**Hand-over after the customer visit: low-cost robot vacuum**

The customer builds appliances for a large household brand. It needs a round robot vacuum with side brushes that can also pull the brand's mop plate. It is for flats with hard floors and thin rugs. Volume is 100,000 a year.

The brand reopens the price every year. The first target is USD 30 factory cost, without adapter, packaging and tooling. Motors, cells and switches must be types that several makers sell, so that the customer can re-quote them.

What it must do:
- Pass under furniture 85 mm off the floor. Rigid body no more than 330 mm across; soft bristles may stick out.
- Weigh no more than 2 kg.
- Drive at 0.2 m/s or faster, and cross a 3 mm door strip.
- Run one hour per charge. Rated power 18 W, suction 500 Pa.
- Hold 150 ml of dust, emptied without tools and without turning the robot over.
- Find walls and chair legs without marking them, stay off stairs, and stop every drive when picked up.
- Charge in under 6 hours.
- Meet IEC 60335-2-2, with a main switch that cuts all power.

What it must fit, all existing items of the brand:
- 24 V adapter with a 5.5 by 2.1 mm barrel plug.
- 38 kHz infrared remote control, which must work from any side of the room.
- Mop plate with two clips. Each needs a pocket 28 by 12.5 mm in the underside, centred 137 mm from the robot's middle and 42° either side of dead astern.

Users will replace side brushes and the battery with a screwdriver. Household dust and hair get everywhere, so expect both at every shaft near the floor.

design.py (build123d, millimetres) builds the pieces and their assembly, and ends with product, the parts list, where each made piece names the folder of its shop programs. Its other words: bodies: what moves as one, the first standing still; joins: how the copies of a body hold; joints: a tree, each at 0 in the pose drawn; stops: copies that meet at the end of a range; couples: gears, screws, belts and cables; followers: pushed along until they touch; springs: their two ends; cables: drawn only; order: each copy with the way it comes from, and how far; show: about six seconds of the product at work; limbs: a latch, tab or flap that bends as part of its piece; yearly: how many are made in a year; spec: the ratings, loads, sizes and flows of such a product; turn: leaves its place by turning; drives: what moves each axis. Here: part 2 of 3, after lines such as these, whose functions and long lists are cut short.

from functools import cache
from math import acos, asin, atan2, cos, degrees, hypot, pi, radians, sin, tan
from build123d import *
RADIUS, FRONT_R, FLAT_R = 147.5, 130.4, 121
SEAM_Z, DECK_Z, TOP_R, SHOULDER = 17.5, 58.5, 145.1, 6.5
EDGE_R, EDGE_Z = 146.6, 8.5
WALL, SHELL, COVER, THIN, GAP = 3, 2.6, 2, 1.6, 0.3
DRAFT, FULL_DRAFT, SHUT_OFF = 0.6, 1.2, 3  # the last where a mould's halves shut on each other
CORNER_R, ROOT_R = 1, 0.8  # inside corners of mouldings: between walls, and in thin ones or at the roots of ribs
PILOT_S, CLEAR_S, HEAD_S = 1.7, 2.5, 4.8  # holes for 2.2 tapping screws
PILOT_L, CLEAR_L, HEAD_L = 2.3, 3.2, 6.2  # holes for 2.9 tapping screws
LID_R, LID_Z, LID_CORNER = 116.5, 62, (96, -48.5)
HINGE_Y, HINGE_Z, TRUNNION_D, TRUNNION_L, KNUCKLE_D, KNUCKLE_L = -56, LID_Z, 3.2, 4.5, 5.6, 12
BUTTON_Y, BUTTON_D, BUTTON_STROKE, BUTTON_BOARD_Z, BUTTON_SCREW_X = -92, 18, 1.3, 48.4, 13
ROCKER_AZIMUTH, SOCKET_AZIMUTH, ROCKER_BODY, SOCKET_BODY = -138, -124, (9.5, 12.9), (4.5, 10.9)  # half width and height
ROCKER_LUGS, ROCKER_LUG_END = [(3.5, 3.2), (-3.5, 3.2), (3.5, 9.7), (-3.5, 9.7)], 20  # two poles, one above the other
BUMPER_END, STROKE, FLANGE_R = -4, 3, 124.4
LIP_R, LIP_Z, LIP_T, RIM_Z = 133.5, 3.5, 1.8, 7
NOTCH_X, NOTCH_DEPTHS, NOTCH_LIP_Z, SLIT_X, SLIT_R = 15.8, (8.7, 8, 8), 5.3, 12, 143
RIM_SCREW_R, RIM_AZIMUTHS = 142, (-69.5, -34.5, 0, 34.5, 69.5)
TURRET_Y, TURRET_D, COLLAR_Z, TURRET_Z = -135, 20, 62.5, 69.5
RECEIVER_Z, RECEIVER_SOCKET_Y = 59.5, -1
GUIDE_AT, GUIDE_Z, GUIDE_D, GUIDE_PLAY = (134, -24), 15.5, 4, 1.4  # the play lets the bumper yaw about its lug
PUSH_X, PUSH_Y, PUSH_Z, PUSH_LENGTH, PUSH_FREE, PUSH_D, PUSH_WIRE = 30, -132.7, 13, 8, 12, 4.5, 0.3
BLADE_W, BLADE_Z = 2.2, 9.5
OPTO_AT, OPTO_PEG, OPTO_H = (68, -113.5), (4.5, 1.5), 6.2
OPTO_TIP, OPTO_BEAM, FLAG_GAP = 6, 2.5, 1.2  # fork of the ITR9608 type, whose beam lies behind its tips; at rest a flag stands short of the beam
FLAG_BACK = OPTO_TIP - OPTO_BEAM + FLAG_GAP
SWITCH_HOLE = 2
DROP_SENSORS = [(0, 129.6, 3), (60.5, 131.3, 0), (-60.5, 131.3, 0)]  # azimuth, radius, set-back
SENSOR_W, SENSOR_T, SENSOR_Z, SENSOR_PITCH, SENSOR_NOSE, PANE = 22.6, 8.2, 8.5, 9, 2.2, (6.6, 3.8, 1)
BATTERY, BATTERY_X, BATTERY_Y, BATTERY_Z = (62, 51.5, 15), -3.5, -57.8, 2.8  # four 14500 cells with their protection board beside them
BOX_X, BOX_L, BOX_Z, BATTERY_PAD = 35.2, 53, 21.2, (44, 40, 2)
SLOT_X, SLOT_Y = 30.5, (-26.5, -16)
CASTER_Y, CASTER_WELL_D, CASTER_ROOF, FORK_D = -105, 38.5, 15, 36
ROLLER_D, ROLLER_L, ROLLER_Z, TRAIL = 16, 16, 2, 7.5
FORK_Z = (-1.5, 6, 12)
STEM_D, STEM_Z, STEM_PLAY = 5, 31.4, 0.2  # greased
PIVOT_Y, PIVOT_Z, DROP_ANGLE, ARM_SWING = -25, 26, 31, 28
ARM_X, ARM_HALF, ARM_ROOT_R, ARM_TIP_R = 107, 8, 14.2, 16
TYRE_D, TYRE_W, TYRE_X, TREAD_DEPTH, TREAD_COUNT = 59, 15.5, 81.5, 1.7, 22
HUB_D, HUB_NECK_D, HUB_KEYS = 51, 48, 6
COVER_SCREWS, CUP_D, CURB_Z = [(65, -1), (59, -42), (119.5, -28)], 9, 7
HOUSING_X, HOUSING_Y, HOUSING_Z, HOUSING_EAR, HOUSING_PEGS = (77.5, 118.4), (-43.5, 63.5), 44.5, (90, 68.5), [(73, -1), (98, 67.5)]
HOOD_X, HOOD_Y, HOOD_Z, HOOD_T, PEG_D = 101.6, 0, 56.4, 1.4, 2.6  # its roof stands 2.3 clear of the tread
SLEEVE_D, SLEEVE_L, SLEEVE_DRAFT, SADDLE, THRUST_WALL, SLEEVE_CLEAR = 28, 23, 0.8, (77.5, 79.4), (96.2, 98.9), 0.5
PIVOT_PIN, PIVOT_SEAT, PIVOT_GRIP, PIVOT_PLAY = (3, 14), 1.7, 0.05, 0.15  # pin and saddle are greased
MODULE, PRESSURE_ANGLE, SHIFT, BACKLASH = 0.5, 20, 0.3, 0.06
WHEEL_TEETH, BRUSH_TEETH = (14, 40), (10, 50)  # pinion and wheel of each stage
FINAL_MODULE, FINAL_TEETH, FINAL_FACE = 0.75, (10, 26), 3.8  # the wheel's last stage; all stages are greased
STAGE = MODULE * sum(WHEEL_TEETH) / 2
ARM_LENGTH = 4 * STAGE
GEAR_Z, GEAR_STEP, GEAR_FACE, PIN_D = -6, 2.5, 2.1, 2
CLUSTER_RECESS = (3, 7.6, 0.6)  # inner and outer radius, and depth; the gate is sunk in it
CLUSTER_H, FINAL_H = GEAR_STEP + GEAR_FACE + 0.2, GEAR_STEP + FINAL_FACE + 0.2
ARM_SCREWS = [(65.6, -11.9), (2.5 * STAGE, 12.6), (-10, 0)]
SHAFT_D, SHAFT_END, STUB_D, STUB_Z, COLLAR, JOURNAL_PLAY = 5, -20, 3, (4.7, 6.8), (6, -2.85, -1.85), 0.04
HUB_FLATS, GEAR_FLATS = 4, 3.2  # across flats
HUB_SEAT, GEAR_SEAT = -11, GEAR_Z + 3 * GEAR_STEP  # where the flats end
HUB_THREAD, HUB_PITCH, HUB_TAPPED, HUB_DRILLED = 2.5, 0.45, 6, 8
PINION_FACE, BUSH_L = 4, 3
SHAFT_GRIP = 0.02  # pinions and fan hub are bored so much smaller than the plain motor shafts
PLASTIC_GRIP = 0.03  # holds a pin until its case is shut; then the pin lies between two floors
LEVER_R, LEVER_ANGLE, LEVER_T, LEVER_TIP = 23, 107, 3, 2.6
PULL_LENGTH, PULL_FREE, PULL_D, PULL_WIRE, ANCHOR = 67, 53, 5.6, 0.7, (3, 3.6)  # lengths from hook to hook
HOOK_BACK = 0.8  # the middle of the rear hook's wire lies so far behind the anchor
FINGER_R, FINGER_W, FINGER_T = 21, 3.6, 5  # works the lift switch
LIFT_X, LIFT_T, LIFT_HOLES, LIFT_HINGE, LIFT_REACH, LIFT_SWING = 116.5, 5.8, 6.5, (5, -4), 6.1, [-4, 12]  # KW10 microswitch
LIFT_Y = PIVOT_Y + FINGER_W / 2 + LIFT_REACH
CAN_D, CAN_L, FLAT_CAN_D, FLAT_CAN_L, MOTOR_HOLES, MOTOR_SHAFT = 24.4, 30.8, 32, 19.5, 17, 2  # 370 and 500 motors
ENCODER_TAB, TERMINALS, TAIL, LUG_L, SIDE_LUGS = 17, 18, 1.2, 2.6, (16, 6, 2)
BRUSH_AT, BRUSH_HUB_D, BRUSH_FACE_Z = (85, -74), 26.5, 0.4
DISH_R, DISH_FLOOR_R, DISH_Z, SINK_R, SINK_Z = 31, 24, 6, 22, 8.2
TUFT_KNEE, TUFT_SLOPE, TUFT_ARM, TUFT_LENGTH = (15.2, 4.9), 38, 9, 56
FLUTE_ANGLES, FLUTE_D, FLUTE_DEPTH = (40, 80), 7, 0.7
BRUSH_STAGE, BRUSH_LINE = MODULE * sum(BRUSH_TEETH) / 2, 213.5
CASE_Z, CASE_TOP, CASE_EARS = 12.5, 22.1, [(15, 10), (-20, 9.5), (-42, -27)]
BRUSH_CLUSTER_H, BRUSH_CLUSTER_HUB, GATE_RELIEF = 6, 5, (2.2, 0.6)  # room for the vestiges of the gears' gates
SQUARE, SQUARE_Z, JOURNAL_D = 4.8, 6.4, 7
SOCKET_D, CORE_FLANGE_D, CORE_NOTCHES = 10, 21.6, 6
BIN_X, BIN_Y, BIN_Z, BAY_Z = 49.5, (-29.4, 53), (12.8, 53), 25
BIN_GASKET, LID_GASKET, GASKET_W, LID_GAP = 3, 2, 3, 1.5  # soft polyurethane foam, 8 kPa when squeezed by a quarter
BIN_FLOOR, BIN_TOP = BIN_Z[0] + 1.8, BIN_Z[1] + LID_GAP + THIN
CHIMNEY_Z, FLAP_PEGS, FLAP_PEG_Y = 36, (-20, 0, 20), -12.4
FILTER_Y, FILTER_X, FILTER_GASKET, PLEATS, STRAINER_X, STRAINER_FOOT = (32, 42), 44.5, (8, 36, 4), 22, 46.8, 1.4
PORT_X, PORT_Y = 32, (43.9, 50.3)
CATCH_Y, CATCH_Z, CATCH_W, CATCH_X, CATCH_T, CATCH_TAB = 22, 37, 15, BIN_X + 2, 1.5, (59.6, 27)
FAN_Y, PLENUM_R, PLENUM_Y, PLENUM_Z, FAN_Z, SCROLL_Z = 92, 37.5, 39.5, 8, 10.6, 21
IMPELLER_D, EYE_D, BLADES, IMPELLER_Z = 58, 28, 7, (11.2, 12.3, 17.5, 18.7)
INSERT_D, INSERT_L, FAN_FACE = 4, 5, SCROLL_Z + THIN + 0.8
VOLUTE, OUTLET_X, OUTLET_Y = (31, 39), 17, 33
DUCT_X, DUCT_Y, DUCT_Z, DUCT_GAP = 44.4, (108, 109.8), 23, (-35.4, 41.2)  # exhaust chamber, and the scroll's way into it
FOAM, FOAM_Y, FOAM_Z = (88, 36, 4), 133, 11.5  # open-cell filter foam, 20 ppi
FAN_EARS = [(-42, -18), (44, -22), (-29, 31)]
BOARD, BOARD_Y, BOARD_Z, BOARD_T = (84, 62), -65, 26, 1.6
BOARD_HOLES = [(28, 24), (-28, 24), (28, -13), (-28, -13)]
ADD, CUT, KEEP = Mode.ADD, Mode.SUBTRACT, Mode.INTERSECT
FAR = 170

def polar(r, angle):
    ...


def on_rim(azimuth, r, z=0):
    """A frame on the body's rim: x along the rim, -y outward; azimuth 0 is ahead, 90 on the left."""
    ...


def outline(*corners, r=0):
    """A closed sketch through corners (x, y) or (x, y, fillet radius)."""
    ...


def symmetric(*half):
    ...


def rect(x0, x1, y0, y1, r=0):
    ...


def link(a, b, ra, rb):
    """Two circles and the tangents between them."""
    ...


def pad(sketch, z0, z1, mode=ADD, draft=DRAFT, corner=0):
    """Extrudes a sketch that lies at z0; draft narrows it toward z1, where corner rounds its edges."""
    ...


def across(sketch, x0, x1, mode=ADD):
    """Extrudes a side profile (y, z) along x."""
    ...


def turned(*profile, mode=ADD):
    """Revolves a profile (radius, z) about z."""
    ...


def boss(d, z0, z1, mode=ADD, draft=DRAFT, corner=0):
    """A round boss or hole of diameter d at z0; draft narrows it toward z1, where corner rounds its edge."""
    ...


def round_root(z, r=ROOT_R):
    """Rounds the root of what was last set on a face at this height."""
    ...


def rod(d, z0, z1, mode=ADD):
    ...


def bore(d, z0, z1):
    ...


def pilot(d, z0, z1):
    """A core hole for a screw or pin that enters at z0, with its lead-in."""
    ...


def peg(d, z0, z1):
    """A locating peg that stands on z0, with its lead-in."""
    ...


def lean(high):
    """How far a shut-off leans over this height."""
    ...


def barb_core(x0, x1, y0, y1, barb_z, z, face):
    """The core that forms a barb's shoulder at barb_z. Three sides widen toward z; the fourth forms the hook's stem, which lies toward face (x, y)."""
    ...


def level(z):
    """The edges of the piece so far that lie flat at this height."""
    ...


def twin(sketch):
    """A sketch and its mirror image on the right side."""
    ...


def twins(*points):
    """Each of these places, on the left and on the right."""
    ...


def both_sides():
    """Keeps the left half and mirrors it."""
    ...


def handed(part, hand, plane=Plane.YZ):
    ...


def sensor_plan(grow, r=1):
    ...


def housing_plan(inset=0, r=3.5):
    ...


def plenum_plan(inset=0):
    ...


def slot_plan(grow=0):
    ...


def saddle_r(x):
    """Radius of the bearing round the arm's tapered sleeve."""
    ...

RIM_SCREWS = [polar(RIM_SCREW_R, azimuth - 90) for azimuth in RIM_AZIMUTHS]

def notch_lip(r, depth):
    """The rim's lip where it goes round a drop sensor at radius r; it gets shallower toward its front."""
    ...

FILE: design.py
@cache
def make_bumper_rim():
    (x, y), seat = GUIDE_AT, PUSH_Y - PUSH_LENGTH
    with BuildPart() as fittings:  # screw cups, guide pegs, spring pockets and flags
        with Locations(*[on_rim(azimuth, RIM_SCREW_R) for azimuth in RIM_AZIMUTHS]):
            pad(link((0, 0), (0, -3), 3.7, 3), RIM_Z, SEAM_Z)
        for rib in (rect(x - 1, x + 12, y - 0.8, y + 0.8), rect(x - 0.8, x + 0.8, y - 5, y + 3.5)):
            pad(twin(rib), RIM_Z, GUIDE_Z - 0.2)
        with twins(GUIDE_AT):
            turned((0, RIM_Z), (GUIDE_D / 2 + 0.1, RIM_Z), (GUIDE_D / 2, GUIDE_Z), (GUIDE_D / 2, SEAM_Z + 0.3), (GUIDE_D / 2 - 0.6, SEAM_Z + 1), (0, SEAM_Z + 1))
        pad(twin(rect(PUSH_X - 3.9, PUSH_X + 3.9, seat - 5, PUSH_Y + 1.8)), RIM_Z, GUIDE_Z - 0.2)
        pad(twin(rect(OPTO_AT[0] - 0.85, OPTO_AT[0] + 0.85, OPTO_AT[1] - 12, OPTO_AT[1] - FLAG_BACK)), RIM_Z, SEAM_Z + 5.5)
        turned((0, RIM_Z + 0.8), (LIP_R + 2, RIM_Z + 0.8), (RADIUS - 1.6, EDGE_Z + 0.9, 6), (RADIUS - 1, SEAM_Z), (RADIUS - 1, 30), (0, 30), mode=KEEP)
    with BuildPart() as part:
        turned((LIP_R, LIP_Z, 0.6), (LIP_R + LIP_T, LIP_Z, 0.6), (LIP_R + 2.3, RIM_Z), (RADIUS - 0.7, EDGE_Z, 7), (RADIUS, SEAM_Z),
               (RADIUS - COVER, SEAM_Z), (RADIUS - 2.55, EDGE_Z + 1.8, 5), (LIP_R - 0.1, RIM_Z + 1.8))
        pad(rect(-FAR, FAR, BUMPER_END - 0.2, FAR), 0, SEAM_Z + 1, CUT)
        add(fittings.part)
        # each spring is captive in its pocket, until the chassis's blade comes down the slot and lifts it off the rear wall
        pad(twin(rect(PUSH_X - 2.5, PUSH_X + 2.5, seat - 0.05, PUSH_Y + 0.5)), GUIDE_Z, PUSH_Z - PUSH_D / 2 - 0.1, CUT)
        pad(twin(rect(PUSH_X - BLADE_W / 2 - 0.4, PUSH_X + BLADE_W / 2 + 0.4, PUSH_Y - STROKE - 0.6, PUSH_Y + 3)), GUIDE_Z, BLADE_Z - 0.4, CUT)
        # the lip runs out round the drop sensors, is slit ahead, and is cut short over the brushes
        for (azimuth, r, _), depth in zip(DROP_SENSORS, NOTCH_DEPTHS):
            add(on_rim(azimuth, r) * notch_lip(r, depth))
            with Locations(on_rim(azimuth, r)):
                pad(rect(-NOTCH_X, NOTCH_X, -depth, 4, 2), 0, 12, CUT)
        pad(twin(rect(SLIT_X - 0.7, SLIT_X + 0.7, -SLIT_R, -LIP_R)), 0, 12, CUT)
        with Locations(on_rim(50, LIP_R), on_rim(-50, LIP_R)):
            pad(rect(-22, 22, -10, 10), 0, DISH_Z, CUT, 35)
        with Locations(*RIM_SCREWS):
            boss(HEAD_S + 0.2, 4, SEAM_Z - COVER, CUT)
            bore(CLEAR_S, SEAM_Z - COVER, SEAM_Z)
    return part.part


@cache
def make_turret_cap():
    r, top, seat = TURRET_D / 2, TURRET_Z - RECEIVER_Z - 1, COLLAR_Z - RECEIVER_Z - 1
    with BuildPart() as part:  # the solid cone inside turns light down onto the receiver
        turned((r - 3.1, 0), (r - 1.85, 0), (r - 1.85, seat), (r, seat), (r - 0.1, top, 0.8), (0, top), (0, top - 3.2), (r - 3.3, top - 1.6))
    return part.part


def pane_plan(grow=0):
    return rect(-PANE[0] / 2 - grow, PANE[0] / 2 + grow, -PANE[1] / 2 - grow, PANE[1] / 2 + grow, 0.5 + grow)


@cache
def make_sensor_window():
    return die_cut(PANE[2], pane_plan())


@cache
def make_sensor_holder():
    """Two black chambers keep lamp and receiver apart, each behind a pane of its own."""
    high = SEAM_Z - SENSOR_Z - 1.2
    with BuildPart() as part:
        pad(sensor_plan(-0.15, 0.5), high, 0)
        pad(sensor_plan(-1.1, 0.5), 0, -SENSOR_NOSE, draft=0)
        pad(twin(rect(0.7, 9.9, -2.7, 2.7)), high, 1.1, CUT)
        with twins((SENSOR_PITCH / 2, 0)):
            pad(pane_plan(0.08), -SENSOR_NOSE, PANE[2] - SENSOR_NOSE, CUT, 0)
            pad(rect(-2.7, 2.7, -1.3, 1.3, 0.5), PANE[2] - SENSOR_NOSE, 1.1, CUT, 0)
    return part.part


# ---------------------------------------------------------------- gears and motors, all

def gear_plan(teeth, pinion, module=MODULE):
    """Involute teeth. A pinion has a tooth on the x axis, a wheel a gap."""
    shift, angle = SHIFT if pinion else -SHIFT, radians(PRESSURE_ANGLE)
    pitch = module * teeth / 2
    base, tip, root = pitch * cos(angle), pitch + module * (1 + shift), pitch - module * (1.25 - shift)

    def half(r):
        roll = acos(min(base / r, 1))
        return degrees((pi / 2 + 2 * shift * tan(angle) - BACKLASH / module) / teeth + tan(angle) - angle - tan(roll) + roll)

    flank, step = (root, (root + tip) / 2, tip), 360 / teeth
    edges = []
    for k in range(teeth):
        middle = (k + 0.5 * (not pinion)) * step
        rising, falling = [polar(r, middle - half(r)) for r in flank], [polar(r, middle + half(r)) for r in reversed(flank)]
        edges += [Edge.make_three_point_arc(*rising), Edge.make_line(rising[2], falling[0]), Edge.make_three_point_arc(*falling),
                  Edge.make_line(falling[2], polar(root, middle + step - half(root)))]
    return Face(Wire(edges))


def flatted(d, flat):
    with BuildSketch() as sketch:
        Circle(d / 2)
        add(rect(flat, d, -d, d), mode=CUT)
    return sketch.sketch


def two_flats(d, width):
    with BuildSketch() as sketch:
        Circle(d / 2)
        Rectangle(width, 2 * d, mode=KEEP)
    return sketch.sketch


def pinion(teeth):
    with BuildPart() as part:
        pad(gear_plan(teeth, True), 0, PINION_FACE, draft=0)
        bore(MOTOR_SHAFT - SHAFT_GRIP, 0, PINION_FACE)
    return part.part


@cache
def make_wheel_pinion():
    return pinion(WHEEL_TEETH[0])


@cache
def make_brush_pinion():
    return pinion(BRUSH_TEETH[0])


def wheel_cluster(teeth, module, high):
    hub, rim, deep = CLUSTER_RECESS
    with BuildPart() as part:
        pad(gear_plan(WHEEL_TEETH[1], False), 0, GEAR_FACE, draft=0)
        pad(gear_plan(teeth, True, module), GEAR_FACE, high, draft=0)
        turned((hub, 0), (rim, 0), (rim - 0.2, deep), (hub + 0.2, deep), mode=CUT)
        bore(PIN_D + 0.15, 0, high)
    return part.part


@cache
def make_wheel_cluster():
    return wheel_cluster(WHEEL_TEETH[0], MODULE, CLUSTER_H)


@cache
def make_final_cluster():
    return wheel_cluster(FINAL_TEETH[0], FINAL_MODULE, FINAL_H)


@cache
def make_wheel_gear():
    hub = STUB_Z[0] - GEAR_SEAT
    with BuildPart() as part:
        pad(gear_plan(FINAL_TEETH[1], False, FINAL_MODULE), 0, FINAL_FACE, draft=0)
        turned((0, FINAL_FACE), (6.8, FINAL_FACE), (6.6, hub), (0, hub), mode=CUT)
        turned((4.6, 0), (6.8, 0), (6.6, 0.8), (4.8, 0.8), mode=CUT)
        pad(two_flats(SHAFT_D + 0.04, GEAR_FLATS + 0.08), 0, hub, CUT, 0)
    return part.part


@cache
def make_brush_cluster():
    top, hub = BRUSH_CLUSTER_H, BRUSH_CLUSTER_HUB
    with BuildPart() as part:
        pad(gear_plan(BRUSH_TEETH[0], True), 0, 3.5, draft=0)
        pad(gear_plan(BRUSH_TEETH[1], False), 3.5, top, draft=0)
        turned((hub, top), (10, top), (9.8, top - 1), (hub + 0.2, top - 1), mode=CUT)
        bore(PIN_D + 0.15, 0, top)
    return part.part


@cache
def make_brush_gear():
    """Output gear, journal and drive square in one."""
    low = CASE_Z + 2
    with BuildPart() as part:
        pad(gear_plan(BRUSH_TEETH[1], False), low, low + 2.8, draft=0)
        turned((3.4, low + 2.8), (10, low + 2.8), (9.8, low + 1.6), (3.6, low + 1.6), mode=CUT)
        boss(JOURNAL_D, low, CASE_Z - 1.9)
        pad(rect(-SQUARE / 2, SQUARE / 2, -SQUARE / 2, SQUARE / 2, 0.5), CASE_Z - 1.9, SQUARE_Z)
        boss(3.05, low + 2.8, CASE_TOP + 0.4)
        pilot(PILOT_S, SQUARE_Z, low + 1.3)
    return part.part


def motor_can(d, length, side_lugs=False):
    with BuildPart() as part:
        turned((0, 1.5), (3.2, 1.5), (3.2, 0), (d / 2, 0, 1), (d / 2, -length, 0.5), (3.2, -length), (3.2, -length - TAIL), (0, -length - TAIL))
        bore(d - 9, -4, 4 - length)
        bore(MOTOR_SHAFT + 0.06, 2, -length - TAIL)
        with Locations((0, MOTOR_HOLES / 2), (0, -MOTOR_HOLES / 2)):
            bore(2, 0, -3.5)
        if side_lugs:
            reach, pitch, back = SIDE_LUGS
            with Locations((0, pitch / 2, back - length), (0, -pitch / 2, back - length)):
                pad(rect(d / 2 - 2, reach, -1, 1), -0.2, 0.2, draft=0)
        else:
            with Locations((0, TERMINALS / 2), (0, -TERMINALS / 2)):
                rod(1.2, -length, -length - TAIL - LUG_L)
    return part.part


def motor_rotor(d, length, front, tail):
    r = MOTOR_SHAFT / 2
    with BuildPart() as part:
        turned((0, front), (r - 0.2, front), (r, front - 0.2), (r, -length - tail), (0, -length - tail))
        rod(d - 9.8, -4.1, 4.1 - length)
    return part.part


# ---------------------------------------------------------------- wheel modules

BUSH_Z = COLLAR[1] - 0.15 - BUSH_L
GEAR_PINS = [(k * STAGE, GEAR_Z + (k - 1) * GEAR_STEP) for k in (1, 2, 3)]  # along the arm, and height of each cluster


def arm_half(way):
    """One tray of the gear case: z runs outboard from the seam, x from the pivot to the axle."""
    with BuildPart() as part:
        pad(link((0, 0), (ARM_LENGTH, 0), ARM_ROOT_R, ARM_TIP_R), 0, way * ARM_HALF, draft=FULL_DRAFT)
        if way < 0:  # the spring's lever
            pad(link(polar(12, LEVER_ANGLE), polar(LEVER_R, LEVER_ANGLE), 5, LEVER_TIP), 0, -LEVER_T, draft=FULL_DRAFT)
        else:  # the finger stands upright on the lift switch when the wheel hangs
            pad(link(polar(12, 90 + DROP_ANGLE), polar(FINGER_R, 90 + DROP_ANGLE), FINGER_W / 2, FINGER_W / 2), 0, FINGER_T)
        with Locations(*ARM_SCREWS[:2]):
            boss(6.8, 0, way * ARM_HALF, draft=FULL_DRAFT)
        with BuildPart(mode=CUT):
            pad(link((0, 0), (ARM_LENGTH, 0), ARM_ROOT_R - THIN, ARM_TIP_R - THIN), 0, way * (ARM_HALF - THIN), draft=FULL_DRAFT)
            with Locations(*ARM_SCREWS):
                boss(6.3, way * ARM_HALF, 0, CUT, FULL_DRAFT)
            fillet(edges() - level(0) - level(way * (ARM_HALF - THIN)), CORNER_R)
            fillet(level(way * (ARM_HALF - THIN)), ROOT_R)
    return part.part


@cache
def make_arm_inner(hand):
    floor = THIN - ARM_HALF
    with BuildPart() as part:
        add(arm_half(-1))
        with Locations(polar(LEVER_R, LEVER_ANGLE)):
            bore(2, 0, -4)
        boss(SLEEVE_D, -ARM_HALF, -ARM_HALF - SLEEVE_L, draft=SLEEVE_DRAFT)
        boss(CAN_D + 0.8, -ARM_HALF - SLEEVE_L, -ARM_HALF, CUT, SLEEVE_DRAFT, corner=ROOT_R)
        bore(6.6, floor, -ARM_HALF)
        with Locations((0, MOTOR_HOLES / 2), (0, -MOTOR_HOLES / 2)):
            bore(2.2, floor, -ARM_HALF)
        for x, z in GEAR_PINS:
            with Locations((x, 0)):
                boss(4.8, floor - 0.5, z - 0.15, draft=FULL_DRAFT)
                if z - floor > 2 * ROOT_R:
                    round_root(floor)
                if (x, z) == GEAR_PINS[-1]:  # the last pin bears the most, and is gripped at both ends
                    bore(PIN_D - PLASTIC_GRIP, z, 0.9 - ARM_HALF)
                    pilot(PIN_D + 0.05, z - 0.15, 4 - ARM_HALF)
                else:
                    pilot(PIN_D + 0.12, z - 0.15, 0.9 - ARM_HALF)
        with Locations((ARM_LENGTH, 0)):
            boss(11.4, floor - 0.5, BUSH_Z + BUSH_L, draft=FULL_DRAFT)
            round_root(floor)
            bore(7.96, 0, BUSH_Z)
            bore(SHAFT_D + 0.6, 0, -ARM_HALF)
        with Locations(*ARM_SCREWS):
            pilot(PILOT_S, 0, -ARM_HALF)
    return handed(part.part, hand, Plane.XZ)


@cache
def make_arm_outer(hand):
    floor = ARM_HALF - THIN
    with BuildPart() as part:
        add(arm_half(1))
        for (x, z), high in zip(GEAR_PINS, (CLUSTER_H, CLUSTER_H, FINAL_H)):
            with Locations((x, 0)):
                boss(4.8, floor + 0.5, z + high + 0.15, draft=FULL_DRAFT)
                if floor - z - high > 2 * ROOT_R:
                    round_root(floor)
                bore(PIN_D - PLASTIC_GRIP, z + high, ARM_HALF - 1)
                if high == CLUSTER_H:  # a long boss leads its pin in, and grips only the end
                    pilot(PIN_D + 0.05, z + high + 0.15, ARM_HALF - 4)
        seat = (PIVOT_PIN[0] - PIVOT_GRIP) / 2  # of the pivot pin
        boss(7, floor + 0.5, PIVOT_SEAT - 1.2, draft=FULL_DRAFT)
        round_root(floor)
        turned((0, PIVOT_SEAT), (seat, PIVOT_SEAT), (seat, ARM_HALF - 0.4), (seat + 0.4, ARM_HALF), (0, ARM_HALF), mode=CUT)
        with Locations((ARM_LENGTH, 0)):
            boss(9.2, floor + 0.5, STUB_Z[0] + 0.2)
            round_root(floor)
            bore(5.96, 0, STUB_Z[0] + 2.2)
        with Locations(*ARM_SCREWS):
            bore(HEAD_S - 0.3, ARM_HALF, ARM_HALF - 1.9)
            boss(CLEAR_S + 0.1, 0, ARM_HALF, CUT, 1)
    return handed(part.part, hand, Plane.XZ)


@cache
def make_wheel_shaft():
    r, stub, (collar, c0, c1), (s0, s1) = (SHAFT_D - JOURNAL_PLAY) / 2, (STUB_D - JOURNAL_PLAY) / 2, COLLAR, STUB_Z
    with BuildPart() as part:
        turned((0, SHAFT_END), (r - 0.3, SHAFT_END), (r, SHAFT_END + 0.3), (r, c0), (collar / 2, c0), (collar / 2, c1), (r, c1),
               (r, s0 - 0.2), (r - 0.2, s0), (stub, s0), (stub, s1 - 0.3), (stub - 0.3, s1), (0, s1))
        bore(HUB_THREAD, SHAFT_END, SHAFT_END + HUB_TAPPED)
        bore(HUB_THREAD - HUB_PITCH, SHAFT_END, SHAFT_END + HUB_DRILLED)
        for width, z0, z1 in ((HUB_FLATS, SHAFT_END, HUB_SEAT), (GEAR_FLATS, GEAR_SEAT, s0)):
            pad(twin(rect(width / 2, SHAFT_D, -SHAFT_D, SHAFT_D)), z0, z1, CUT, 0)
    return part.part


@cache
def make_wheel_hub():
    face, neck, end = TYRE_X - ARM_X + GAP, HUB_NECK_D / 2, -ARM_HALF - GAP
    with BuildPart() as part:
        turned((0, face), (HUB_D / 2, face), (HUB_D / 2, face + THIN), (neck, face + THIN, ROOT_R), (neck - 0.25, end - 0.7),
               (neck - 2, end - 0.7), (neck - 2.3, face + COVER), (5.2, face + COVER), (4.4, end), (0, end))
        with PolarLocations(0, HUB_KEYS):  # ribs
            pad(rect(4, neck - 1, -0.7, 0.7), face + 1, end - 3)
        fillet(level(face + COVER) + edges(Select.NEW).filter_by_position(Axis.Z, face + COVER + 1, end - 4), ROOT_R)
        with PolarLocations(0, HUB_KEYS):  # keys for the tyre
            pad(rect(neck - 1, neck + 1.1, -1, 1), face + THIN, end - 5)
        boss(6.8, face, SHAFT_END - COVER, CUT)
        bore(HUB_THREAD + 0.2, face, SHAFT_END)
        pad(two_flats(SHAFT_D + 0.25, HUB_FLATS + 0.28), HUB_SEAT + 0.5, SHAFT_END, CUT, 0.55)
        boss(SHAFT_D + 0.4, end, HUB_SEAT - 0.2, CUT)
    return part.part


@cache
def make_tyre():
    z0, r = TYRE_X - ARM_X, TYRE_D / 2
    middle, z1, step = z0 + TYRE_W / 2, z0 + TYRE_W, 360 / TREAD_COUNT
    inside, seat = HUB_NECK_D / 2 - 1, z0 + GAP + THIN
    with BuildSketch() as block:
        Circle(r)
        add(outline(polar(r - 3, -step * 0.29), polar(r + 1, -step * 0.22), polar(r + 1, step * 0.22), polar(r - 3, step * 0.29)), mode=KEEP)
    with BuildPart() as part:
        turned((HUB_D / 2, z0), (r - TREAD_DEPTH, z0), (r - TREAD_DEPTH, z1), (inside, z1), (inside, seat), (HUB_D / 2, seat))
        add(make_wheel_hub(), mode=CUT)
        for start, a, b in ((0, z0, middle + 0.2), (step / 2, middle - 0.2, z1)):
            with PolarLocations(0, TREAD_COUNT, start):
                pad(block.sketch, a, b, draft=0)
    return part.part


def arm_point(r, angle, swing=0):
    """(y, z) of a point of the arm, given from its pivot."""
    y, z = polar(r, angle - DROP_ANGLE + swing)
    return PIVOT_Y + y, PIVOT_Z + z


LEVER_EYE = arm_point(LEVER_R, LEVER_ANGLE)
PULL_X, PULL_Y, PULL_Z = ARM_X - LEVER_T / 2, LEVER_EYE[0] + LEVER_TIP, LEVER_EYE[1]
PULL_END = LEVER_EYE[0] + PULL_LENGTH
HOOK_Y = PULL_END - HOOK_BACK - ANCHOR[1]


def sleeve_slot():
    """The sleeve runs in the housing's inner wall, and passes clear through the thrust wall."""
    with BuildPart() as part:
        for x0, x1, clear in ((HOUSING_X[0] - 3, TYRE_X, 0), (TYRE_X, ARM_X - ARM_HALF, SLEEVE_CLEAR)):
            across(link((PIVOT_Y, PIVOT_Z), (PIVOT_Y, -10), saddle_r(x1) + clear, saddle_r(x1) + clear + lean(PIVOT_Z + 10)), x0, x1)
        pad(rect(HOUSING_X[0], FAR, -FAR, FAR), HOUSING_Z, -1, KEEP, -SHUT_OFF)
    return part.part


def hook_window():
    """The way of the core that forms the barb of the spring's anchor."""
    rear = HOOK_Y + ANCHOR[1]
    return barb_core(PULL_X - 1.8, PULL_X + 1.8, rear - 0.13, rear + 2, PULL_Z + 0.9, HOUSING_Z - COVER, (0, -1))


def pivot_hole():
    r, inside, outside = (PIVOT_PIN[0] + PIVOT_PLAY) / 2, ARM_X + ARM_HALF, HOUSING_X[1]
    with BuildPart() as part:
        with Locations(Pos(0, PIVOT_Y, PIVOT_Z) * Rot(Y=90)):
            turned((0, inside), (r, inside), (r, outside - 0.6), (r + 0.8, outside + 0.2), (r + 0.8, FAR), (0, FAR))
    return part.part


def step_plan(inset):
    """Plan of what lies ahead of the hood and outboard of it."""
    x, y = HOOD_X - inset, HOOD_Y + inset
    return outline((0, -FAR), (FAR, -FAR), (FAR, FAR), (x, FAR), (x, y, 3.5 - inset), (0, y))


@cache
def make_wheel_housing(hand):
    """A hood over the wheel, and a low roof over the arm that carries the spring and the lift switch."""
    (x0, x1), under = HOUSING_X, HOUSING_Z - COVER
    axle_y, axle_z = arm_point(ARM_LENGTH, 0, ARM_SWING)
    with BuildPart() as part:
        pad(housing_plan(), CURB_Z, HOOD_Z)
        pad(step_plan(0), HOOD_Z, HOUSING_Z, CUT, corner=CORNER_R)
        for at, root, r in ((COVER_SCREWS[0], (x0 + 2, -1), 6), (COVER_SCREWS[1], (x0 + 4, -40.8), 2.6), (HOUSING_EAR, (90, 59), 7), (HOUSING_PEGS[1], (95, 59), 6)):
            pad(link(at, root, 3.6, r), CURB_Z, CURB_Z + COVER)
        with Locations(*COVER_SCREWS):
            boss(6.4, CURB_Z, CURB_Z + 10.5)
        pad(rect(x1 - 1.5, LIFT_X + LIFT_HOLES / 2 + 1.8, LIFT_Y - 1.6, LIFT_Y + 1.6), CURB_Z, HOUSING_Z)  # under the switch's outer peg
        with BuildPart(mode=CUT):
            pad(housing_plan(2.2, 4), CURB_Z, HOOD_Z - HOOD_T)
            pad(step_plan(COVER), HOOD_Z, under, CUT)
            fillet(edges(Select.NEW) - level(HOOD_Z - HOOD_T) - level(under), CORNER_R)
            fillet(level(HOOD_Z - HOOD_T) + level(under), ROOT_R)
        pad(rect(*THRUST_WALL, HOUSING_Y[0] + 1, PIVOT_Y + 18), under + 1, PIVOT_Z - 4)
        pad(rect(ARM_X + ARM_HALF + 0.05, x1 - 1, PIVOT_Y - 4, PIVOT_Y + 4), under + 1, PIVOT_Z - 4)  # bearing of the pivot pin
        pad(rect(HOOD_X - 1.6, ARM_X - 3, axle_y - 1.5, axle_y + 1.5), under + 1, axle_z + ARM_TIP_R - 0.02)  # carries the robot's weight, close to the tyre
        # slot for the arm's lever and finger
        left, right, front = ARM_X - LEVER_T - 0.7, ARM_X + FINGER_T + 0.7, PIVOT_Y - 13.5
        pad(outline((left, front), (right, front), (right, PIVOT_Y + 3.2), (ARM_X + 0.7, PIVOT_Y + 3.2), (ARM_X + 0.7, PULL_Y + 1.5), (left, PULL_Y + 1.5), r=1), under, HOUSING_Z, CUT, 0)
        with Locations((PULL_X, HOOK_Y)):  # the spring's anchor: a barbed peg, which is pulled just above its pedestal
            half, deep = ANCHOR[0] / 2, ANCHOR[1]
            pad(rect(HOOD_X - PULL_X - 1, 3.5, 0, deep), under + 1, PULL_Z - PULL_WIRE)
            pad(outline((-half, 0.1, 1.3), (half, 0.1, 1.3), (half, deep - 0.1), (-half, deep - 0.1)), PULL_Z - PULL_WIRE, PULL_Z + 2.5, draft=0)
            across(outline((deep - 1, PULL_Z + 0.9), (deep + 1.2, PULL_Z + 0.9), (deep + 1.2, PULL_Z + 1.8), (deep, PULL_Z + 2.5), (deep - 1, PULL_Z + 2.5)), -half, half)
        with Locations((LIFT_X, LIFT_Y)):
            with twins((LIFT_HOLES / 2, 0)):
                peg(SWITCH_HOLE - 0.1, HOUSING_Z, HOUSING_Z + 4)
        add([hook_window(), sleeve_slot(), pivot_hole()], mode=CUT)
        with Locations(*COVER_SCREWS):
            pilot(PILOT_L, CURB_Z, CURB_Z + 9)
        with Locations(HOUSING_EAR):
            bore(CLEAR_S, CURB_Z, CURB_Z + COVER)
        with Locations(*HOUSING_PEGS):
            bore(PEG_D + 0.2, CURB_Z, CURB_Z + COVER)
    return handed(part.part, hand)


# ---------------------------------------------------------------- caster

def fork_dome(inset):
    """The fork leans from its round rim toward the roller."""
    r = FORK_D / 2 - inset
    with BuildPart() as part:
        with BuildSketch(Plane.XY.offset(FORK_Z[0] + inset)):
            with Locations((0, 1.5 - TRAIL)):
                Ellipse(13.4 - inset / 2, 8.5 - inset / 2)
        with BuildSketch(Plane.XY.offset(FORK_Z[1] + inset / 2)):
            Circle(r - 0.2)
        loft()
        turned((0, FORK_Z[1] + inset / 2), (r - 0.2, FORK_Z[1] + inset / 2), (r, FORK_Z[2]), (0, FORK_Z[2]))
    return part.part


@cache
def make_caster_fork():
    r, top, cheek = FORK_D / 2, FORK_Z[2], ROLLER_L / 2 + 0.5
    roof = ROLLER_Z + ROLLER_D / 2 + 0.8
    with BuildPart() as part:
        add(fork_dome(0))
        with BuildPart(mode=CUT):  # cored from above
            add(fork_dome(2))
            pad(rect(-cheek - 2, cheek + 2, -r - 1, 3.2), -2, roof + 1.8, CUT, FULL_DRAFT)
            pad(rect(-r, r, -r - 1, 2.8 - TRAIL), -2, ROLLER_Z + 3, CUT, FULL_DRAFT)
            boss(STEM_D + 3.6, -2, top, CUT, FULL_DRAFT)
        boss(STEM_D + 1.7, top, CASTER_ROOF)
        boss(STEM_D, CASTER_ROOF, STEM_Z)
        pilot(PILOT_S, STEM_Z, STEM_Z - 7)
        boss(STEM_D - 2.4, FORK_Z[0], STEM_Z - 8.5, CUT)
        pad(rect(-cheek - 0.1, cheek + 0.1, -r - 3, 1.3, 1.2), -3, roof, CUT, corner=ROOT_R)
        # the pin snaps through a narrow throat into its seats
        across(outline((-TRAIL - 1.7, -3.1), (-TRAIL + 1.7, -3.1), (-TRAIL + 0.85, 0.4), (-TRAIL + 0.85, ROLLER_Z),
                       (-TRAIL - 0.85, ROLLER_Z), (-TRAIL - 0.85, 0.4)), -11.2, 11.2, CUT)
        with Locations((0, -TRAIL, ROLLER_Z)):
            Cylinder(PIN_D / 2, 22.4, rotation=(0, 90, 0), mode=CUT)
    return part.part


@cache
def make_caster_roller():
    r, half = ROLLER_D / 2, ROLLER_L / 2
    with BuildPart() as part:
        with BuildSketch(Plane.XZ):
            with BuildLine():
                ThreePointArc((r - 2, -half), (r, 0), (r - 2, half))
                Polyline((r - 2, half), (0, half), (0, -half), (r - 2, -half))
            make_face()
        revolve(axis=Axis.Z)
        bore(PIN_D + 0.2, -half, half)
        for way in (1, -1):  # cored from both ends
            turned((2.5, way * half), (4.7, way * half), (4.55, way), (2.65, way), mode=CUT)
    return part.part


# ---------------------------------------------------------------- side brushes

CLUSTER_AT, BRUSH_MOTOR_AT = polar(BRUSH_STAGE, BRUSH_LINE), polar(2 * BRUSH_STAGE, BRUSH_LINE)


def case_plan(inset=0):
    return link((0, 0), BRUSH_MOTOR_AT, 14.8 - inset, 14.7 - inset)


def case_ears(z0, z1):
    for ear, root in zip(CASE_EARS, ((0, 0), CLUSTER_AT, BRUSH_MOTOR_AT)):
        pad(link(ear, root, 3, 7), z0, z1, draft=0)
        with Locations(ear):
            bore(CLEAR_S, z0, z1)


@cache
def make_brush_case(hand):
    with BuildPart() as part:
        pad(case_plan(), CASE_TOP, CASE_Z)
        case_ears(CASE_TOP - COVER, CASE_TOP)
        pad(case_plan(1.4), CASE_TOP, CASE_Z + THIN, CUT)
        rod(JOURNAL_D + 3.2, CASE_Z - 1.7, CASE_Z + 1.85)
        boss(JOURNAL_D + 0.25, CASE_Z + 1.85, CASE_Z - 1.7, CUT)
        with Locations(CLUSTER_AT):
            rod(4, CASE_Z + 1, CASE_Z + 1.7)
            bore(PIN_D + 0.1, CASE_Z + 1.7, CASE_Z)  # the pin stands on the chassis
    return handed(part.part, hand)


@cache
def make_brush_lid(hand):
    top = CASE_TOP + THIN
    with BuildPart() as part:
        pad(case_plan(), CASE_TOP, top, draft=0)
        case_ears(CASE_TOP, top)
        with BuildPart():  # spigot
            pad(case_plan(1.55), CASE_TOP, CASE_TOP - 1, draft=0)
            pad(case_plan(2.65), CASE_TOP, CASE_TOP - 1, CUT, 0)
        with Locations((0, 0), CLUSTER_AT):
            rod(5.6, CASE_TOP, CASE_TOP - THIN)
        bore(3.2, CASE_TOP - THIN, CASE_TOP + 0.55)
        relief, deep = GATE_RELIEF  # over the gate on the output gear's stub
        boss(relief + 2.4, top, top + deep)
        bore(relief, CASE_TOP, CASE_TOP + 0.55 + deep)
        with Locations(CLUSTER_AT):
            bore(PIN_D - PLASTIC_GRIP, CASE_TOP - THIN, CASE_TOP + 0.6)
        with Locations(Pos(BRUSH_MOTOR_AT) * Rot(Z=BRUSH_LINE)):
            bore(6.6, CASE_TOP, top)
            with Locations((0, MOTOR_HOLES / 2), (0, -MOTOR_HOLES / 2)):
                bore(2.2, CASE_TOP, top)
    return handed(part.part, hand)


TUFT_ROOT = 7  # length of the fused end
TUFT_SEATS = [Rot(Z=120 * k) * Pos(TUFT_KNEE[0], 0, TUFT_KNEE[1]) * Rot(Y=90 + TUFT_SLOPE) * Pos(Z=TUFT_ARM + 1.5 - TUFT_ROOT) for k in range(3)]


@cache
def make_tuft():
    with BuildPart() as part:
        pad(rect(-0.9, 0.9, -2.7, 2.7), 0, TUFT_ROOT, draft=0)
        for row in (1, -1):
            for k in range(-2, 3):
                start, end = Vector(0.44 * row, 1.06 * k, TUFT_ROOT - 0.3), Vector(1.7 * row, 2 * k, TUFT_ROOT + TUFT_LENGTH - 1.5)
                with Locations(Plane(start, z_dir=end - start)):
                    Cone(0.42, 0.95, (end - start).length, align=(Align.CENTER, Align.CENTER, Align.MIN))
    return part.part

@cache
def make_brush_core():
    """The rigid socket and screw seat inside the soft hub, which fills the notches of its flange."""
    low, top, half = SQUARE_Z - THIN, CASE_Z - 2.1, SQUARE / 2 + 0.05
    with BuildPart() as part:
        rod(CORE_FLANGE_D, low, SQUARE_Z)
        with PolarLocations(CORE_FLANGE_D / 2 - 0.5, CORE_NOTCHES):
            bore(4.5, low, SQUARE_Z)
        boss(SOCKET_D, SQUARE_Z, top)
        pad(rect(-half, half, -half, half, 0.5), top, SQUARE_Z, CUT)
        pad(rect(-half - 0.4, half + 0.4, -half - 0.4, half + 0.4, 0.9), top, top - 0.5, CUT, 45)
        bore(CLEAR_S, low, SQUARE_Z)
    return part.part


@cache
def make_brush_hub():
    r, (knee_r, knee_z), top = BRUSH_HUB_D / 2, TUFT_KNEE, CASE_Z - 2.1
    along, square = Vector(polar(TUFT_ARM, -TUFT_SLOPE)), Vector(polar(1.7, 90 - TUFT_SLOPE))
    end, mitre = Vector(TUFT_KNEE) + along, 1.7 * tan(radians(TUFT_SLOPE / 2))
    arm = outline((r - 2, knee_z - 1.7), (knee_r - mitre, knee_z - 1.7, 3), tuple(end - square)[:2], tuple(end + square)[:2], (knee_r + mitre, knee_z + 1.7, 6), (r - 2, knee_z + 1.7))
    with BuildPart() as part:
        with BuildSketch(Plane.XZ):
            with BuildLine():
                ThreePointArc((5, BRUSH_FACE_Z), (10, BRUSH_FACE_Z + 1.9), (r, knee_z + 0.8))
                Polyline((r, knee_z + 0.8), (r - 0.1, top), (r - 2, top), (r - 2.1, SQUARE_Z + 1.4), (7, SQUARE_Z + 1.4), (6.9, SQUARE_Z),
                         (6.9, SQUARE_Z - THIN), (4.8, SQUARE_Z - THIN), (5, BRUSH_FACE_Z))
            make_face()
        revolve(axis=Axis.Z)
        for angle in FLUTE_ANGLES:
            with PolarLocations(r + FLUTE_D / 2 - FLUTE_DEPTH, 3, angle):
                boss(FLUTE_D, top, 0, CUT)
        with PolarLocations(0, 3, -90):
            across(arm, -3.6, 3.6)
        add(make_brush_core(), mode=CUT)
        with Locations(*TUFT_SEATS):
            pad(rect(-0.9, 0.9, -2.7, 2.7), 0, TUFT_ROOT, CUT, 0)
    return part.part


# ---------------------------------------------------------------- fan and bin, all

def volute(grow, start, end):
    """The scroll opens out counter-clockwise, from its tongue to the outlet."""
    points = [polar(VOLUTE[0] + grow + (VOLUTE[1] - VOLUTE[0]) * (angle - 60) / 300, angle) for angle in (start, 110, 160, 210, 260, 310, 360)]
    with BuildSketch() as sketch:
        with BuildLine():
            for k in (0, 2, 4):
                ThreePointArc(*points[k:k + 3])
            Polyline(points[6], (points[6][0], end), (OUTLET_X - grow, end), (OUTLET_X - grow, points[0][1] + 2), points[0])
        make_face()
    return sketch.sketch


def fan_ears(z0, z1):
    for ear in FAN_EARS:
        pad(link(ear, (0.7 * ear[0], 0.7 * ear[1]), 3.2, 6), z0, z1)
        with Locations(ear):
            bore(CLEAR_S, z0, z1)


def lean_outlet():
    """The outlet's end leans back, for the core shuts there."""
    pad(rect(OUTLET_X - 3, FAR, OUTLET_Y, FAR), FAN_Z, SCROLL_Z + THIN, CUT, -SHUT_OFF)


@cache
def scroll_room():
    with BuildPart() as part:
        pad(volute(0, 58, OUTLET_Y + 2), FAN_Z, SCROLL_Z)
        fillet(level(SCROLL_Z).sort_by(Axis.Y)[:-1], ROOT_R)
        lean_outlet()
    return part.part


@cache
def make_scroll():
    with BuildPart() as part:
        pad(volute(1.8, 64, OUTLET_Y + 1), FAN_Z, SCROLL_Z + THIN)
        lean_outlet()
        fan_ears(FAN_Z, FAN_Z + 3.4)
        pad(rect(DUCT_GAP[0] + 0.4, -28, DUCT_Y[0] - FAN_Y, DUCT_Y[1] - FAN_Y), FAN_Z, SCROLL_Z + THIN)  # closes the exhaust chamber's front
        add(scroll_room(), mode=CUT)
        bore(6.6, SCROLL_Z, SCROLL_Z + THIN)
        with Locations((0, MOTOR_HOLES / 2), (0, -MOTOR_HOLES / 2)):  # the motor is drawn down onto these, and squeezes its pad by a fifth
            rod(4.6, SCROLL_Z + THIN, FAN_FACE)
            bore(2.2, SCROLL_Z, FAN_FACE)
    return part.part


@cache
def make_scroll_base():
    low = FAN_Z - THIN
    with BuildPart() as part:
        pad(Pos(0, -FAN_Y) * plenum_plan(-1), low, FAN_Z, draft=0)
        pad(volute(1.8, 64, OUTLET_Y), low, FAN_Z, draft=0)
        fan_ears(low, FAN_Z)
        turned((0, low), (EYE_D / 2 + 0.5, low), (EYE_D / 2 - 0.5, low + 1), (EYE_D / 2 - 0.5, FAN_Z), (0, FAN_Z), mode=CUT)
        pad(rect(-PORT_X, PORT_X, PORT_Y[0] - FAN_Y, PORT_Y[1] - FAN_Y, 2), low, FAN_Z, CUT, 0)
    return part.part


@cache
def make_impeller():
    _, low, back, top = IMPELLER_Z
    r0, r1 = EYE_D / 2 + 0.5, IMPELLER_D / 2 - 0.7
    with BuildSketch() as blade:  # leans back against the turning
        with BuildLine():
            ThreePointArc(polar(r0, 0), polar((r0 + r1) / 2, -37), polar(r1, -62))
            Line(polar(r1, -62), polar(r1 - 1.3, -63.5))
            ThreePointArc(polar(r1 - 1.3, -63.5), polar((r0 + r1) / 2 - 1.2, -39), polar(r0 - 1.2, -3))
            Line(polar(r0 - 1.2, -3), polar(r0, 0))
        make_face()
        fillet(blade.vertices(), 0.3)
    with BuildPart() as part:
        turned((0, top - INSERT_L), (INSERT_D, top - INSERT_L), (INSERT_D + 0.2, back - 1), (INSERT_D + 2, back), (IMPELLER_D / 2, back), (IMPELLER_D / 2, top), (0, top))
        with PolarLocations(0, BLADES):
            pad(blade.sketch, back, low, draft=FULL_DRAFT)
        fillet(level(back).filter_by(lambda edge: not edge.is_closed), (top - back) / 2)
        bore(INSERT_D, low, top)
    return part.part


@cache
def make_impeller_hub():
    """A knurled brass insert, so that the fan's press fit lies in metal."""
    return sleeve(INSERT_D, MOTOR_SHAFT - SHAFT_GRIP, INSERT_L)


@cache
def make_shroud():
    low, top = IMPELLER_Z[:2]
    r = IMPELLER_D / 2
    with BuildPart() as part:  # its rim centres it on the blade tips
        turned((EYE_D / 2, low), (r + 0.3, low), (r + 0.3, top + 0.5), (r - 0.7, top + 0.5), (r - 0.7, top), (EYE_D / 2, top))
    return part.part


def bin_plan(inset=0):
    return rect(inset - BIN_X, BIN_X - inset, BIN_Y[0] + inset, BIN_Y[1] - inset, 4.2 - inset)


def port_plan(grow=0):
    return rect(-PORT_X - grow, PORT_X + grow, PORT_Y[0] - grow, PORT_Y[1] + grow, 2 + grow)


@cache
def make_bin():
    (low, top), front, rear = BIN_Z, FILTER_Y[0] - 1.95, FILTER_Y[1]
    with BuildPart() as part:
        pad(bin_plan(), top, low, draft=1)
        pad(rect(BIN_X - 1, BIN_X + 1.2, CATCH_Y - 5, CATCH_Y + 5), top, CATCH_Z)
        for y in (CATCH_Y - CATCH_W / 2 - 0.85, CATCH_Y + CATCH_W / 2 + 0.85):  # cheeks that locate the lid by its catch
            pad(rect(BIN_X - 1, CATCH_X + CATCH_T, y - 0.7, y + 0.7), top, top - 6)
        with BuildPart(mode=CUT):  # the room inside, round the chimney and the guides of strainer and filter
            pad(bin_plan(1.8), top, BIN_FLOOR, draft=1)
            pad(twin(rect(FILTER_X - 3, BIN_X + 2, front - 2.4, rear + 2.4, 0.5)), low + 1, top, CUT)
            fillet(edges() - level(top) - level(BIN_FLOOR), CORNER_R)
            pad(slot_plan(1.9), low + 1, CHIMNEY_Z, CUT)
            fillet(edges(Select.NEW) - level(BIN_FLOOR) - level(CHIMNEY_Z), CORNER_R)
            fillet(level(BIN_FLOOR), ROOT_R)
        # the seat's land has less draft, and squeezes the filter's gasket evenly; its key keeps the strainer out of the filter's place
        land, key = STRAINER_X + 0.15, (FILTER_X + 0.6, rear - 1.6)
        pad(symmetric((land, front, 0.3), (land, key[1], 0.5), key, (key[0], rear, 0.5)), BIN_FLOOR, top, CUT, -DRAFT)
        for y in (front - 0.9, rear + 0.9):
            pad(rect(0, FILTER_X, y - 0.75, y + 0.75), low + 1, low + 4.7, draft=0)
        with Locations(*[(x, FLAP_PEG_Y) for x in FLAP_PEGS[1:]]):
            boss(4.3, low + 1, CHIMNEY_Z)
            turned((0, CHIMNEY_Z), (1.45, CHIMNEY_Z), (1.45, CHIMNEY_Z + 0.5), (1.67, CHIMNEY_Z + 0.55), (1.67, CHIMNEY_Z + 1), (1.1, CHIMNEY_Z + 2), (0, CHIMNEY_Z + 2))
        pad(slot_plan(), low, CHIMNEY_Z, CUT)
        pad(port_plan(), low, BIN_FLOOR + ROOT_R, CUT, 0)
        both_sides()
    return part.part


def catch_window():
    return barb_core(BIN_X + 0.2, CATCH_X + 0.25, CATCH_Y - 3.1, CATCH_Y + 3.1, CATCH_Z, BIN_TOP, (1, 0))


def catch_line(out):
    """A side line of the catch, from the lid's top down its arm and out along its finger tab."""
    x, knee = CATCH_X + out, CATCH_Z - 2.6 + 0.4 * out
    return (x, BIN_TOP), (x + 0.25, knee, 3 - out), (CATCH_TAB[0] + 0.75 * (out - CATCH_T), CATCH_TAB[1] + 0.66 * out)


def catch_slice(*profile):
    """A side profile (x, z) over the catch's drafted width."""
    with BuildPart() as part:
        with Locations(Pos(0, CATCH_Y) * Rot(Z=-90)):
            across(outline(*profile), -CATCH_W, CATCH_W)
        pad(rect(0, FAR, CATCH_Y - CATCH_W / 2, CATCH_Y + CATCH_W / 2), BIN_TOP, 0, KEEP, SHUT_OFF)
    return part.part


@cache
def make_bin_lid():
    low = BIN_TOP - THIN
    with BuildPart() as part:
        pad(bin_plan(), low, BIN_TOP, draft=0)
        add(catch_slice((BIN_X - 1, low), (CATCH_X + 1, low), (CATCH_X + 1, BIN_TOP), (BIN_X - 1, BIN_TOP)))
        add(catch_slice(*catch_line(0), *reversed(catch_line(CATCH_T))))
        with Locations(Pos(0, CATCH_Y) * Rot(Z=-90)):  # barb
            across(outline((BIN_X + 0.3, CATCH_Z), (BIN_X + 0.3, CATCH_Z - 0.4), (CATCH_X + 0.9, CATCH_Z - 3.6), (CATCH_X + 0.9, CATCH_Z)), -3, 3)
        add(catch_window(), mode=CUT)
        pad(rect(2.5, 26, -1.5, 24, 5.5), BIN_TOP, low - 10, draft=3, corner=ROOT_R + THIN)  # finger well
        round_root(low)
        pad(rect(4.1, 24.4, 0.1, 22.4, 3.9), BIN_TOP, low - 10 + THIN, CUT, 3, ROOT_R)
        both_sides()
    return part.part


FILTER_H = BIN_Z[1] - BIN_FLOOR - STRAINER_FOOT


@cache
def make_strainer():
    """The filter stands on its foot, and so keeps it in the bin."""
    high = BIN_Z[1] - BIN_FLOOR
    with BuildPart() as part:
        pad(rect(-STRAINER_X, STRAINER_X, 0, high, 1), 0, 1.8, draft=0)
        with BuildSketch():
            with Locations((0, high / 2)):
                with GridLocations(2.6, 11, 31, 3):
                    Rectangle(1.3, 9.4)
        extrude(amount=1.8, mode=CUT)
        pad(rect(-FILTER_X, FILTER_X, 0, STRAINER_FOOT), 0, FILTER_Y[0] - FILTER_Y[1])
    return part.part


@cache
def make_filter():
    half, deep = FILTER_X, FILTER_Y[1] - FILTER_Y[0]
    folds = [(-half + 0.5 + k * (half - 0.5) / PLEATS, 0.2 + (deep - 2.4) * (k % 2)) for k in range(2 * PLEATS + 1)]
    with BuildPart() as part:
        pad(rect(-half, half, 0, deep), 0, FILTER_H, draft=0)
        with Locations((0, deep / 2, FILTER_H / 2)):
            Box(2 * half - 2, deep, FILTER_H - 2, mode=CUT)
        pad(outline(*folds, *[(x, y + 2) for x, y in reversed(folds)]), 0.5, FILTER_H - 0.5, draft=0)
    return part.part


def die_cut(thickness, plan, *holes):
    with BuildPart() as part:
        with BuildSketch():
            add(plan)
            for hole in holes:
                add(hole, mode=CUT)
        extrude(amount=thickness)
    return part.part


def disc(d, x=0, y=0):
    return Pos(x, y) * Face(Wire.make_circle(d / 2))


@cache
def make_inlet_gasket():
    return die_cut(BIN_GASKET, slot_plan(GASKET_W), slot_plan())


@cache
def make_outlet_gasket():
    return die_cut(BIN_GASKET, port_plan(GASKET_W), port_plan())


@cache
def make_plenum_gasket():
    return die_cut(1.5, plenum_plan(-0.6), plenum_plan(2.7))


@cache
def make_lid_gasket():
    x, y = BIN_X - GASKET_W, FILTER_Y[0] - 0.1  # its cross strip lies on strainer and filter
    return die_cut(LID_GASKET, bin_plan(), rect(-x, x, BIN_Y[0] + GASKET_W, y - GASKET_W / 2, 1.2), rect(-x, x, y + GASKET_W / 2, BIN_Y[1] - GASKET_W, 1.2))


def foam_block(length, width, thickness):
    return die_cut(thickness, rect(-length / 2, length / 2, -width / 2, width / 2, 0.5))


@cache
def make_filter_gasket():
    """It seals the filter's end, and grips the bin's wall when the bin is tipped out."""
    return foam_block(*FILTER_GASKET)


@cache
def make_battery_pad():
    return foam_block(*BATTERY_PAD)


@cache
def make_inlet_flap():
    return die_cut(0.5, rect(-SLOT_X - 1.5, SLOT_X + 1.5, SLOT_Y[0] - 0.4, FLAP_PEG_Y + 5, 2), *[disc(2.7, x, FLAP_PEG_Y) for x in FLAP_PEGS])


@cache
def make_motor_pad():
    return die_cut(1, disc(28), disc(7), disc(5, 0, MOTOR_HOLES / 2), disc(5, 0, -MOTOR_HOLES / 2))


@cache
def make_exhaust_foam():
    return foam_block(*FOAM)


# ---------------------------------------------------------------- boards, all

@cache
def make_main_board():
    return die_cut(BOARD_T, rect(-BOARD[0] / 2, BOARD[0] / 2, -BOARD[1] / 2, BOARD[1] / 2, 2), *[disc(2.5, *hole) for hole in BOARD_HOLES])


@cache
def make_encoder_board():
    with BuildSketch() as plan:
        Circle(CAN_D / 2)
        add(rect(0, ENCODER_TAB + 4, -7.5, 7.5, 1.5))
    return die_cut(BOARD_T, plan.sketch, disc(4), disc(1.4, 0, TERMINALS / 2), disc(1.4, 0, -TERMINALS / 2))


@cache
def make_sensor_board():
    return die_cut(1.2, sensor_plan(-0.15, 0.5))


@cache
def make_button_board():
    return die_cut(BOARD_T, rect(-17, 17, -9, 14, 2), disc(2.5, BUTTON_SCREW_X), disc(2.5, -BUTTON_SCREW_X))


@cache
def make_receiver_board():
    return die_cut(1, Rot(Z=180) * flatted(TURRET_D - 4, TURRET_D / 2 - 2.8))


# ---------------------------------------------------------------- springs and bought parts

def sleeve(outer, inner, length):
    with BuildPart() as part:
        rod(outer, 0, length)
        bore(inner, 0, length)
    return part.part


def make_wheel_spring():
    return sleeve(PULL_D, PULL_D - 2 * PULL_WIRE, PULL_LENGTH)


def make_bumper_spring():
    return sleeve(PUSH_D, PUSH_D - 2 * PUSH_WIRE, PUSH_LENGTH)


def make_screw(d, length, head, high, point):
    with BuildPart() as part:
        turned((0, -length), (d / 2 - 0.4 * point, -length), (d / 2, point - length), (d / 2, 0), (head / 2, 0), (head / 2, 0.55 * high), (head / 3, high), (0, high))
        for turn in (0, 90):
            pad(Rot(Z=turn) * rect(-head / 4, head / 4, -d / 9, d / 9), high, 0.4 * high, CUT, 0)
    return part.part


def make_plug(d, length, chamfer=0.0):
    """A dowel pin or a disc magnet."""
    with BuildPart() as part:
        rod(d, 0, length)
        if chamfer:
            turned((d / 2 - chamfer, 0), (d, 0), (d, length), (d / 2 - chamfer, length), (d / 2, length - chamfer), (d / 2, chamfer), mode=CUT)
    return part.part


def make_battery():
    x, y, z = BATTERY
    with BuildPart() as part:
        with BuildSketch(Plane.XZ):
            with Locations((0, z / 2)):
                RectangleRounded(x, z, z / 2 - 0.5)
        extrude(amount=y / 2, both=True)
    return part.part


def make_rocker():
    """KCD1 two-pole snap-in rocker; -y points out of the wall."""
    with BuildPart() as part:
        pad(rect(-ROCKER_BODY[0], ROCKER_BODY[0], -0.1, 13.5), 0, ROCKER_BODY[1], draft=0)
        pad(rect(-10.5, 10.5, -1.6, -0.05), -1, 14, draft=0)
        pad(outline((-10.8, 4.2), (10.8, 4.2), (9.5, 8.5), (-9.5, 8.5)), 1, 11.5, draft=0)
        pad(outline((-8.5, -1.5), (-8.5, -2), (0, -2.6), (8.5, -5), (8.5, -1.5)), 1.5, 11.5, draft=0)
        for x, z in ROCKER_LUGS:
            pad(rect(x - 0.4, x + 0.4, 13.5, ROCKER_LUG_END), z - 2, z + 2, draft=0)
    return part.part


def make_charge_socket():
    """For a 5.5 x 2.1 barrel plug."""
    with BuildPart() as part:
        pad(rect(-SOCKET_BODY[0], SOCKET_BODY[0], -0.1, 13), 0, SOCKET_BODY[1], draft=0)
        pad(rect(-5.6, 5.6, -1, -0.05), -0.6, 11.6, draft=0)
        pad(rect(-5.8, 5.8, 3.9, 5.1), 0.5, 10.9, draft=0)
        with Locations(Pos(0, -1, 5.5) * Rot(X=-90)):
            turned((1, 1.5), (0, 1.5), (0, -1), (3.15, -1), (3.15, 10), (1, 10), mode=CUT)
        for x in (-2.5, 2.5):
            pad(rect(x - 0.2, x + 0.2, 13, 17), 4.5, 6.5, draft=0)
    return part.part


def make_opto_switch():
    with BuildPart() as part:
        pad(rect(-6.8, 6.8, -OPTO_TIP, 5), 0, OPTO_H, draft=0)
        pad(rect(-2.5, 2.5, -OPTO_TIP, 2), 0, OPTO_H, CUT, 0)
        beam = OPTO_BEAM - OPTO_TIP
        pad(rect(-2.8, 2.8, beam - 1, beam + 1), OPTO_H / 2 - 0.3, OPTO_H / 2 + 0.3, CUT, 0)
        with twins(OPTO_PEG):
            bore(SWITCH_HOLE, 0, OPTO_H)
    return part.part


def make_lift_switch():
    """KW10 microswitch; -y is the side of its lever."""
    (x, y), half = LIFT_HINGE, LIFT_T / 2
    with BuildPart() as part:
        pad(rect(-6.4, 6.4, -5, 1.5), -half, half, draft=0)
        with Locations((-5, 0), (0, 0), (5, 0)):
            pad(rect(-0.45, 0.45, 1.5, 5), -0.2, 0.2, draft=0)
        with twins((LIFT_HOLES / 2, 0)):
            bore(SWITCH_HOLE, -half, half)
        pad(rect(x - 0.7, x + 0.37, -5, y), -1.85, 1.85, CUT, 0)
        with Locations(LIFT_HINGE):
            bore(1.1, -2.45, 2.45)
    return part.part


def make_lift_lever():
    (x, y), face = LIFT_HINGE, -LIFT_REACH
    with BuildPart() as part:
        pad(outline((x + 0.15, y), (x - 0.15, y), (x - 0.15, face + 0.3), (x - 12, face + 0.3), (x - 12, face), (x + 0.15, face)), -1.75, 1.75, draft=0)
        with Locations(LIFT_HINGE):
            rod(1, -2.4, 2.4)
    return part.part


def make_tact_case():
    with BuildPart() as part:
        pad(rect(-3, 3, -3, 3), 0, 3.5, draft=0)
        bore(3.6, 2 - BUTTON_STROKE, 3.5)
    return part.part


# ---------------------------------------------------------------- where everything stands

REST_TURRET, REST_BEAD = TURRET_Y + TURRET_D / 2 - 0.9, LID_R + 1
LID_SWING = 180 - degrees(atan2(TURRET_Z - 0.8 - HINGE_Z, HINGE_Y - REST_TURRET) + asin(0.8 / hypot(TURRET_Z - 0.8 - HINGE_Z, HINGE_Y - REST_TURRET)))
TILT = atan2(TURRET_Z - LID_Z, REST_BEAD - REST_TURRET)
POSE = Pos(Z=LID_Z * cos(TILT) + REST_BEAD * sin(TILT)) * Rot(X=-degrees(TILT)) * Rot(Y=180)
FLIP = Rot(X=180)
SIDES = {1: "left", -1: "right"}


def place(x=0, y=0, z=0):
    return POSE * Pos(x, y, z)


def pairs(points, z=0):
    return [place(side * x, y, z) for side in SIDES for x, y in points]


ARM = {side: POSE * Location(Plane((side * ARM_X, PIVOT_Y, PIVOT_Z), (0, *polar(1, -DROP_ANGLE)), (side, 0, 0))) for side in SIDES}
AXLE = {side: ARM[side] * Pos(ARM_LENGTH, 0) for side in SIDES}
WHEEL_MOTOR = {side: ARM[side] * Pos(Z=-ARM_HALF) for side in SIDES}
ENCODER = {side: WHEEL_MOTOR[side] * Pos(Z=-CAN_L - TAIL) * Rot(Y=180) for side in SIDES}
LIFT = {side: place(side * LIFT_X, LIFT_Y, HOUSING_Z + LIFT_T / 2) * Rot(Y=90 - 90 * side) for side in SIDES}
BRUSH = {side: place(side * BRUSH_AT[0], BRUSH_AT[1]) for side in SIDES}
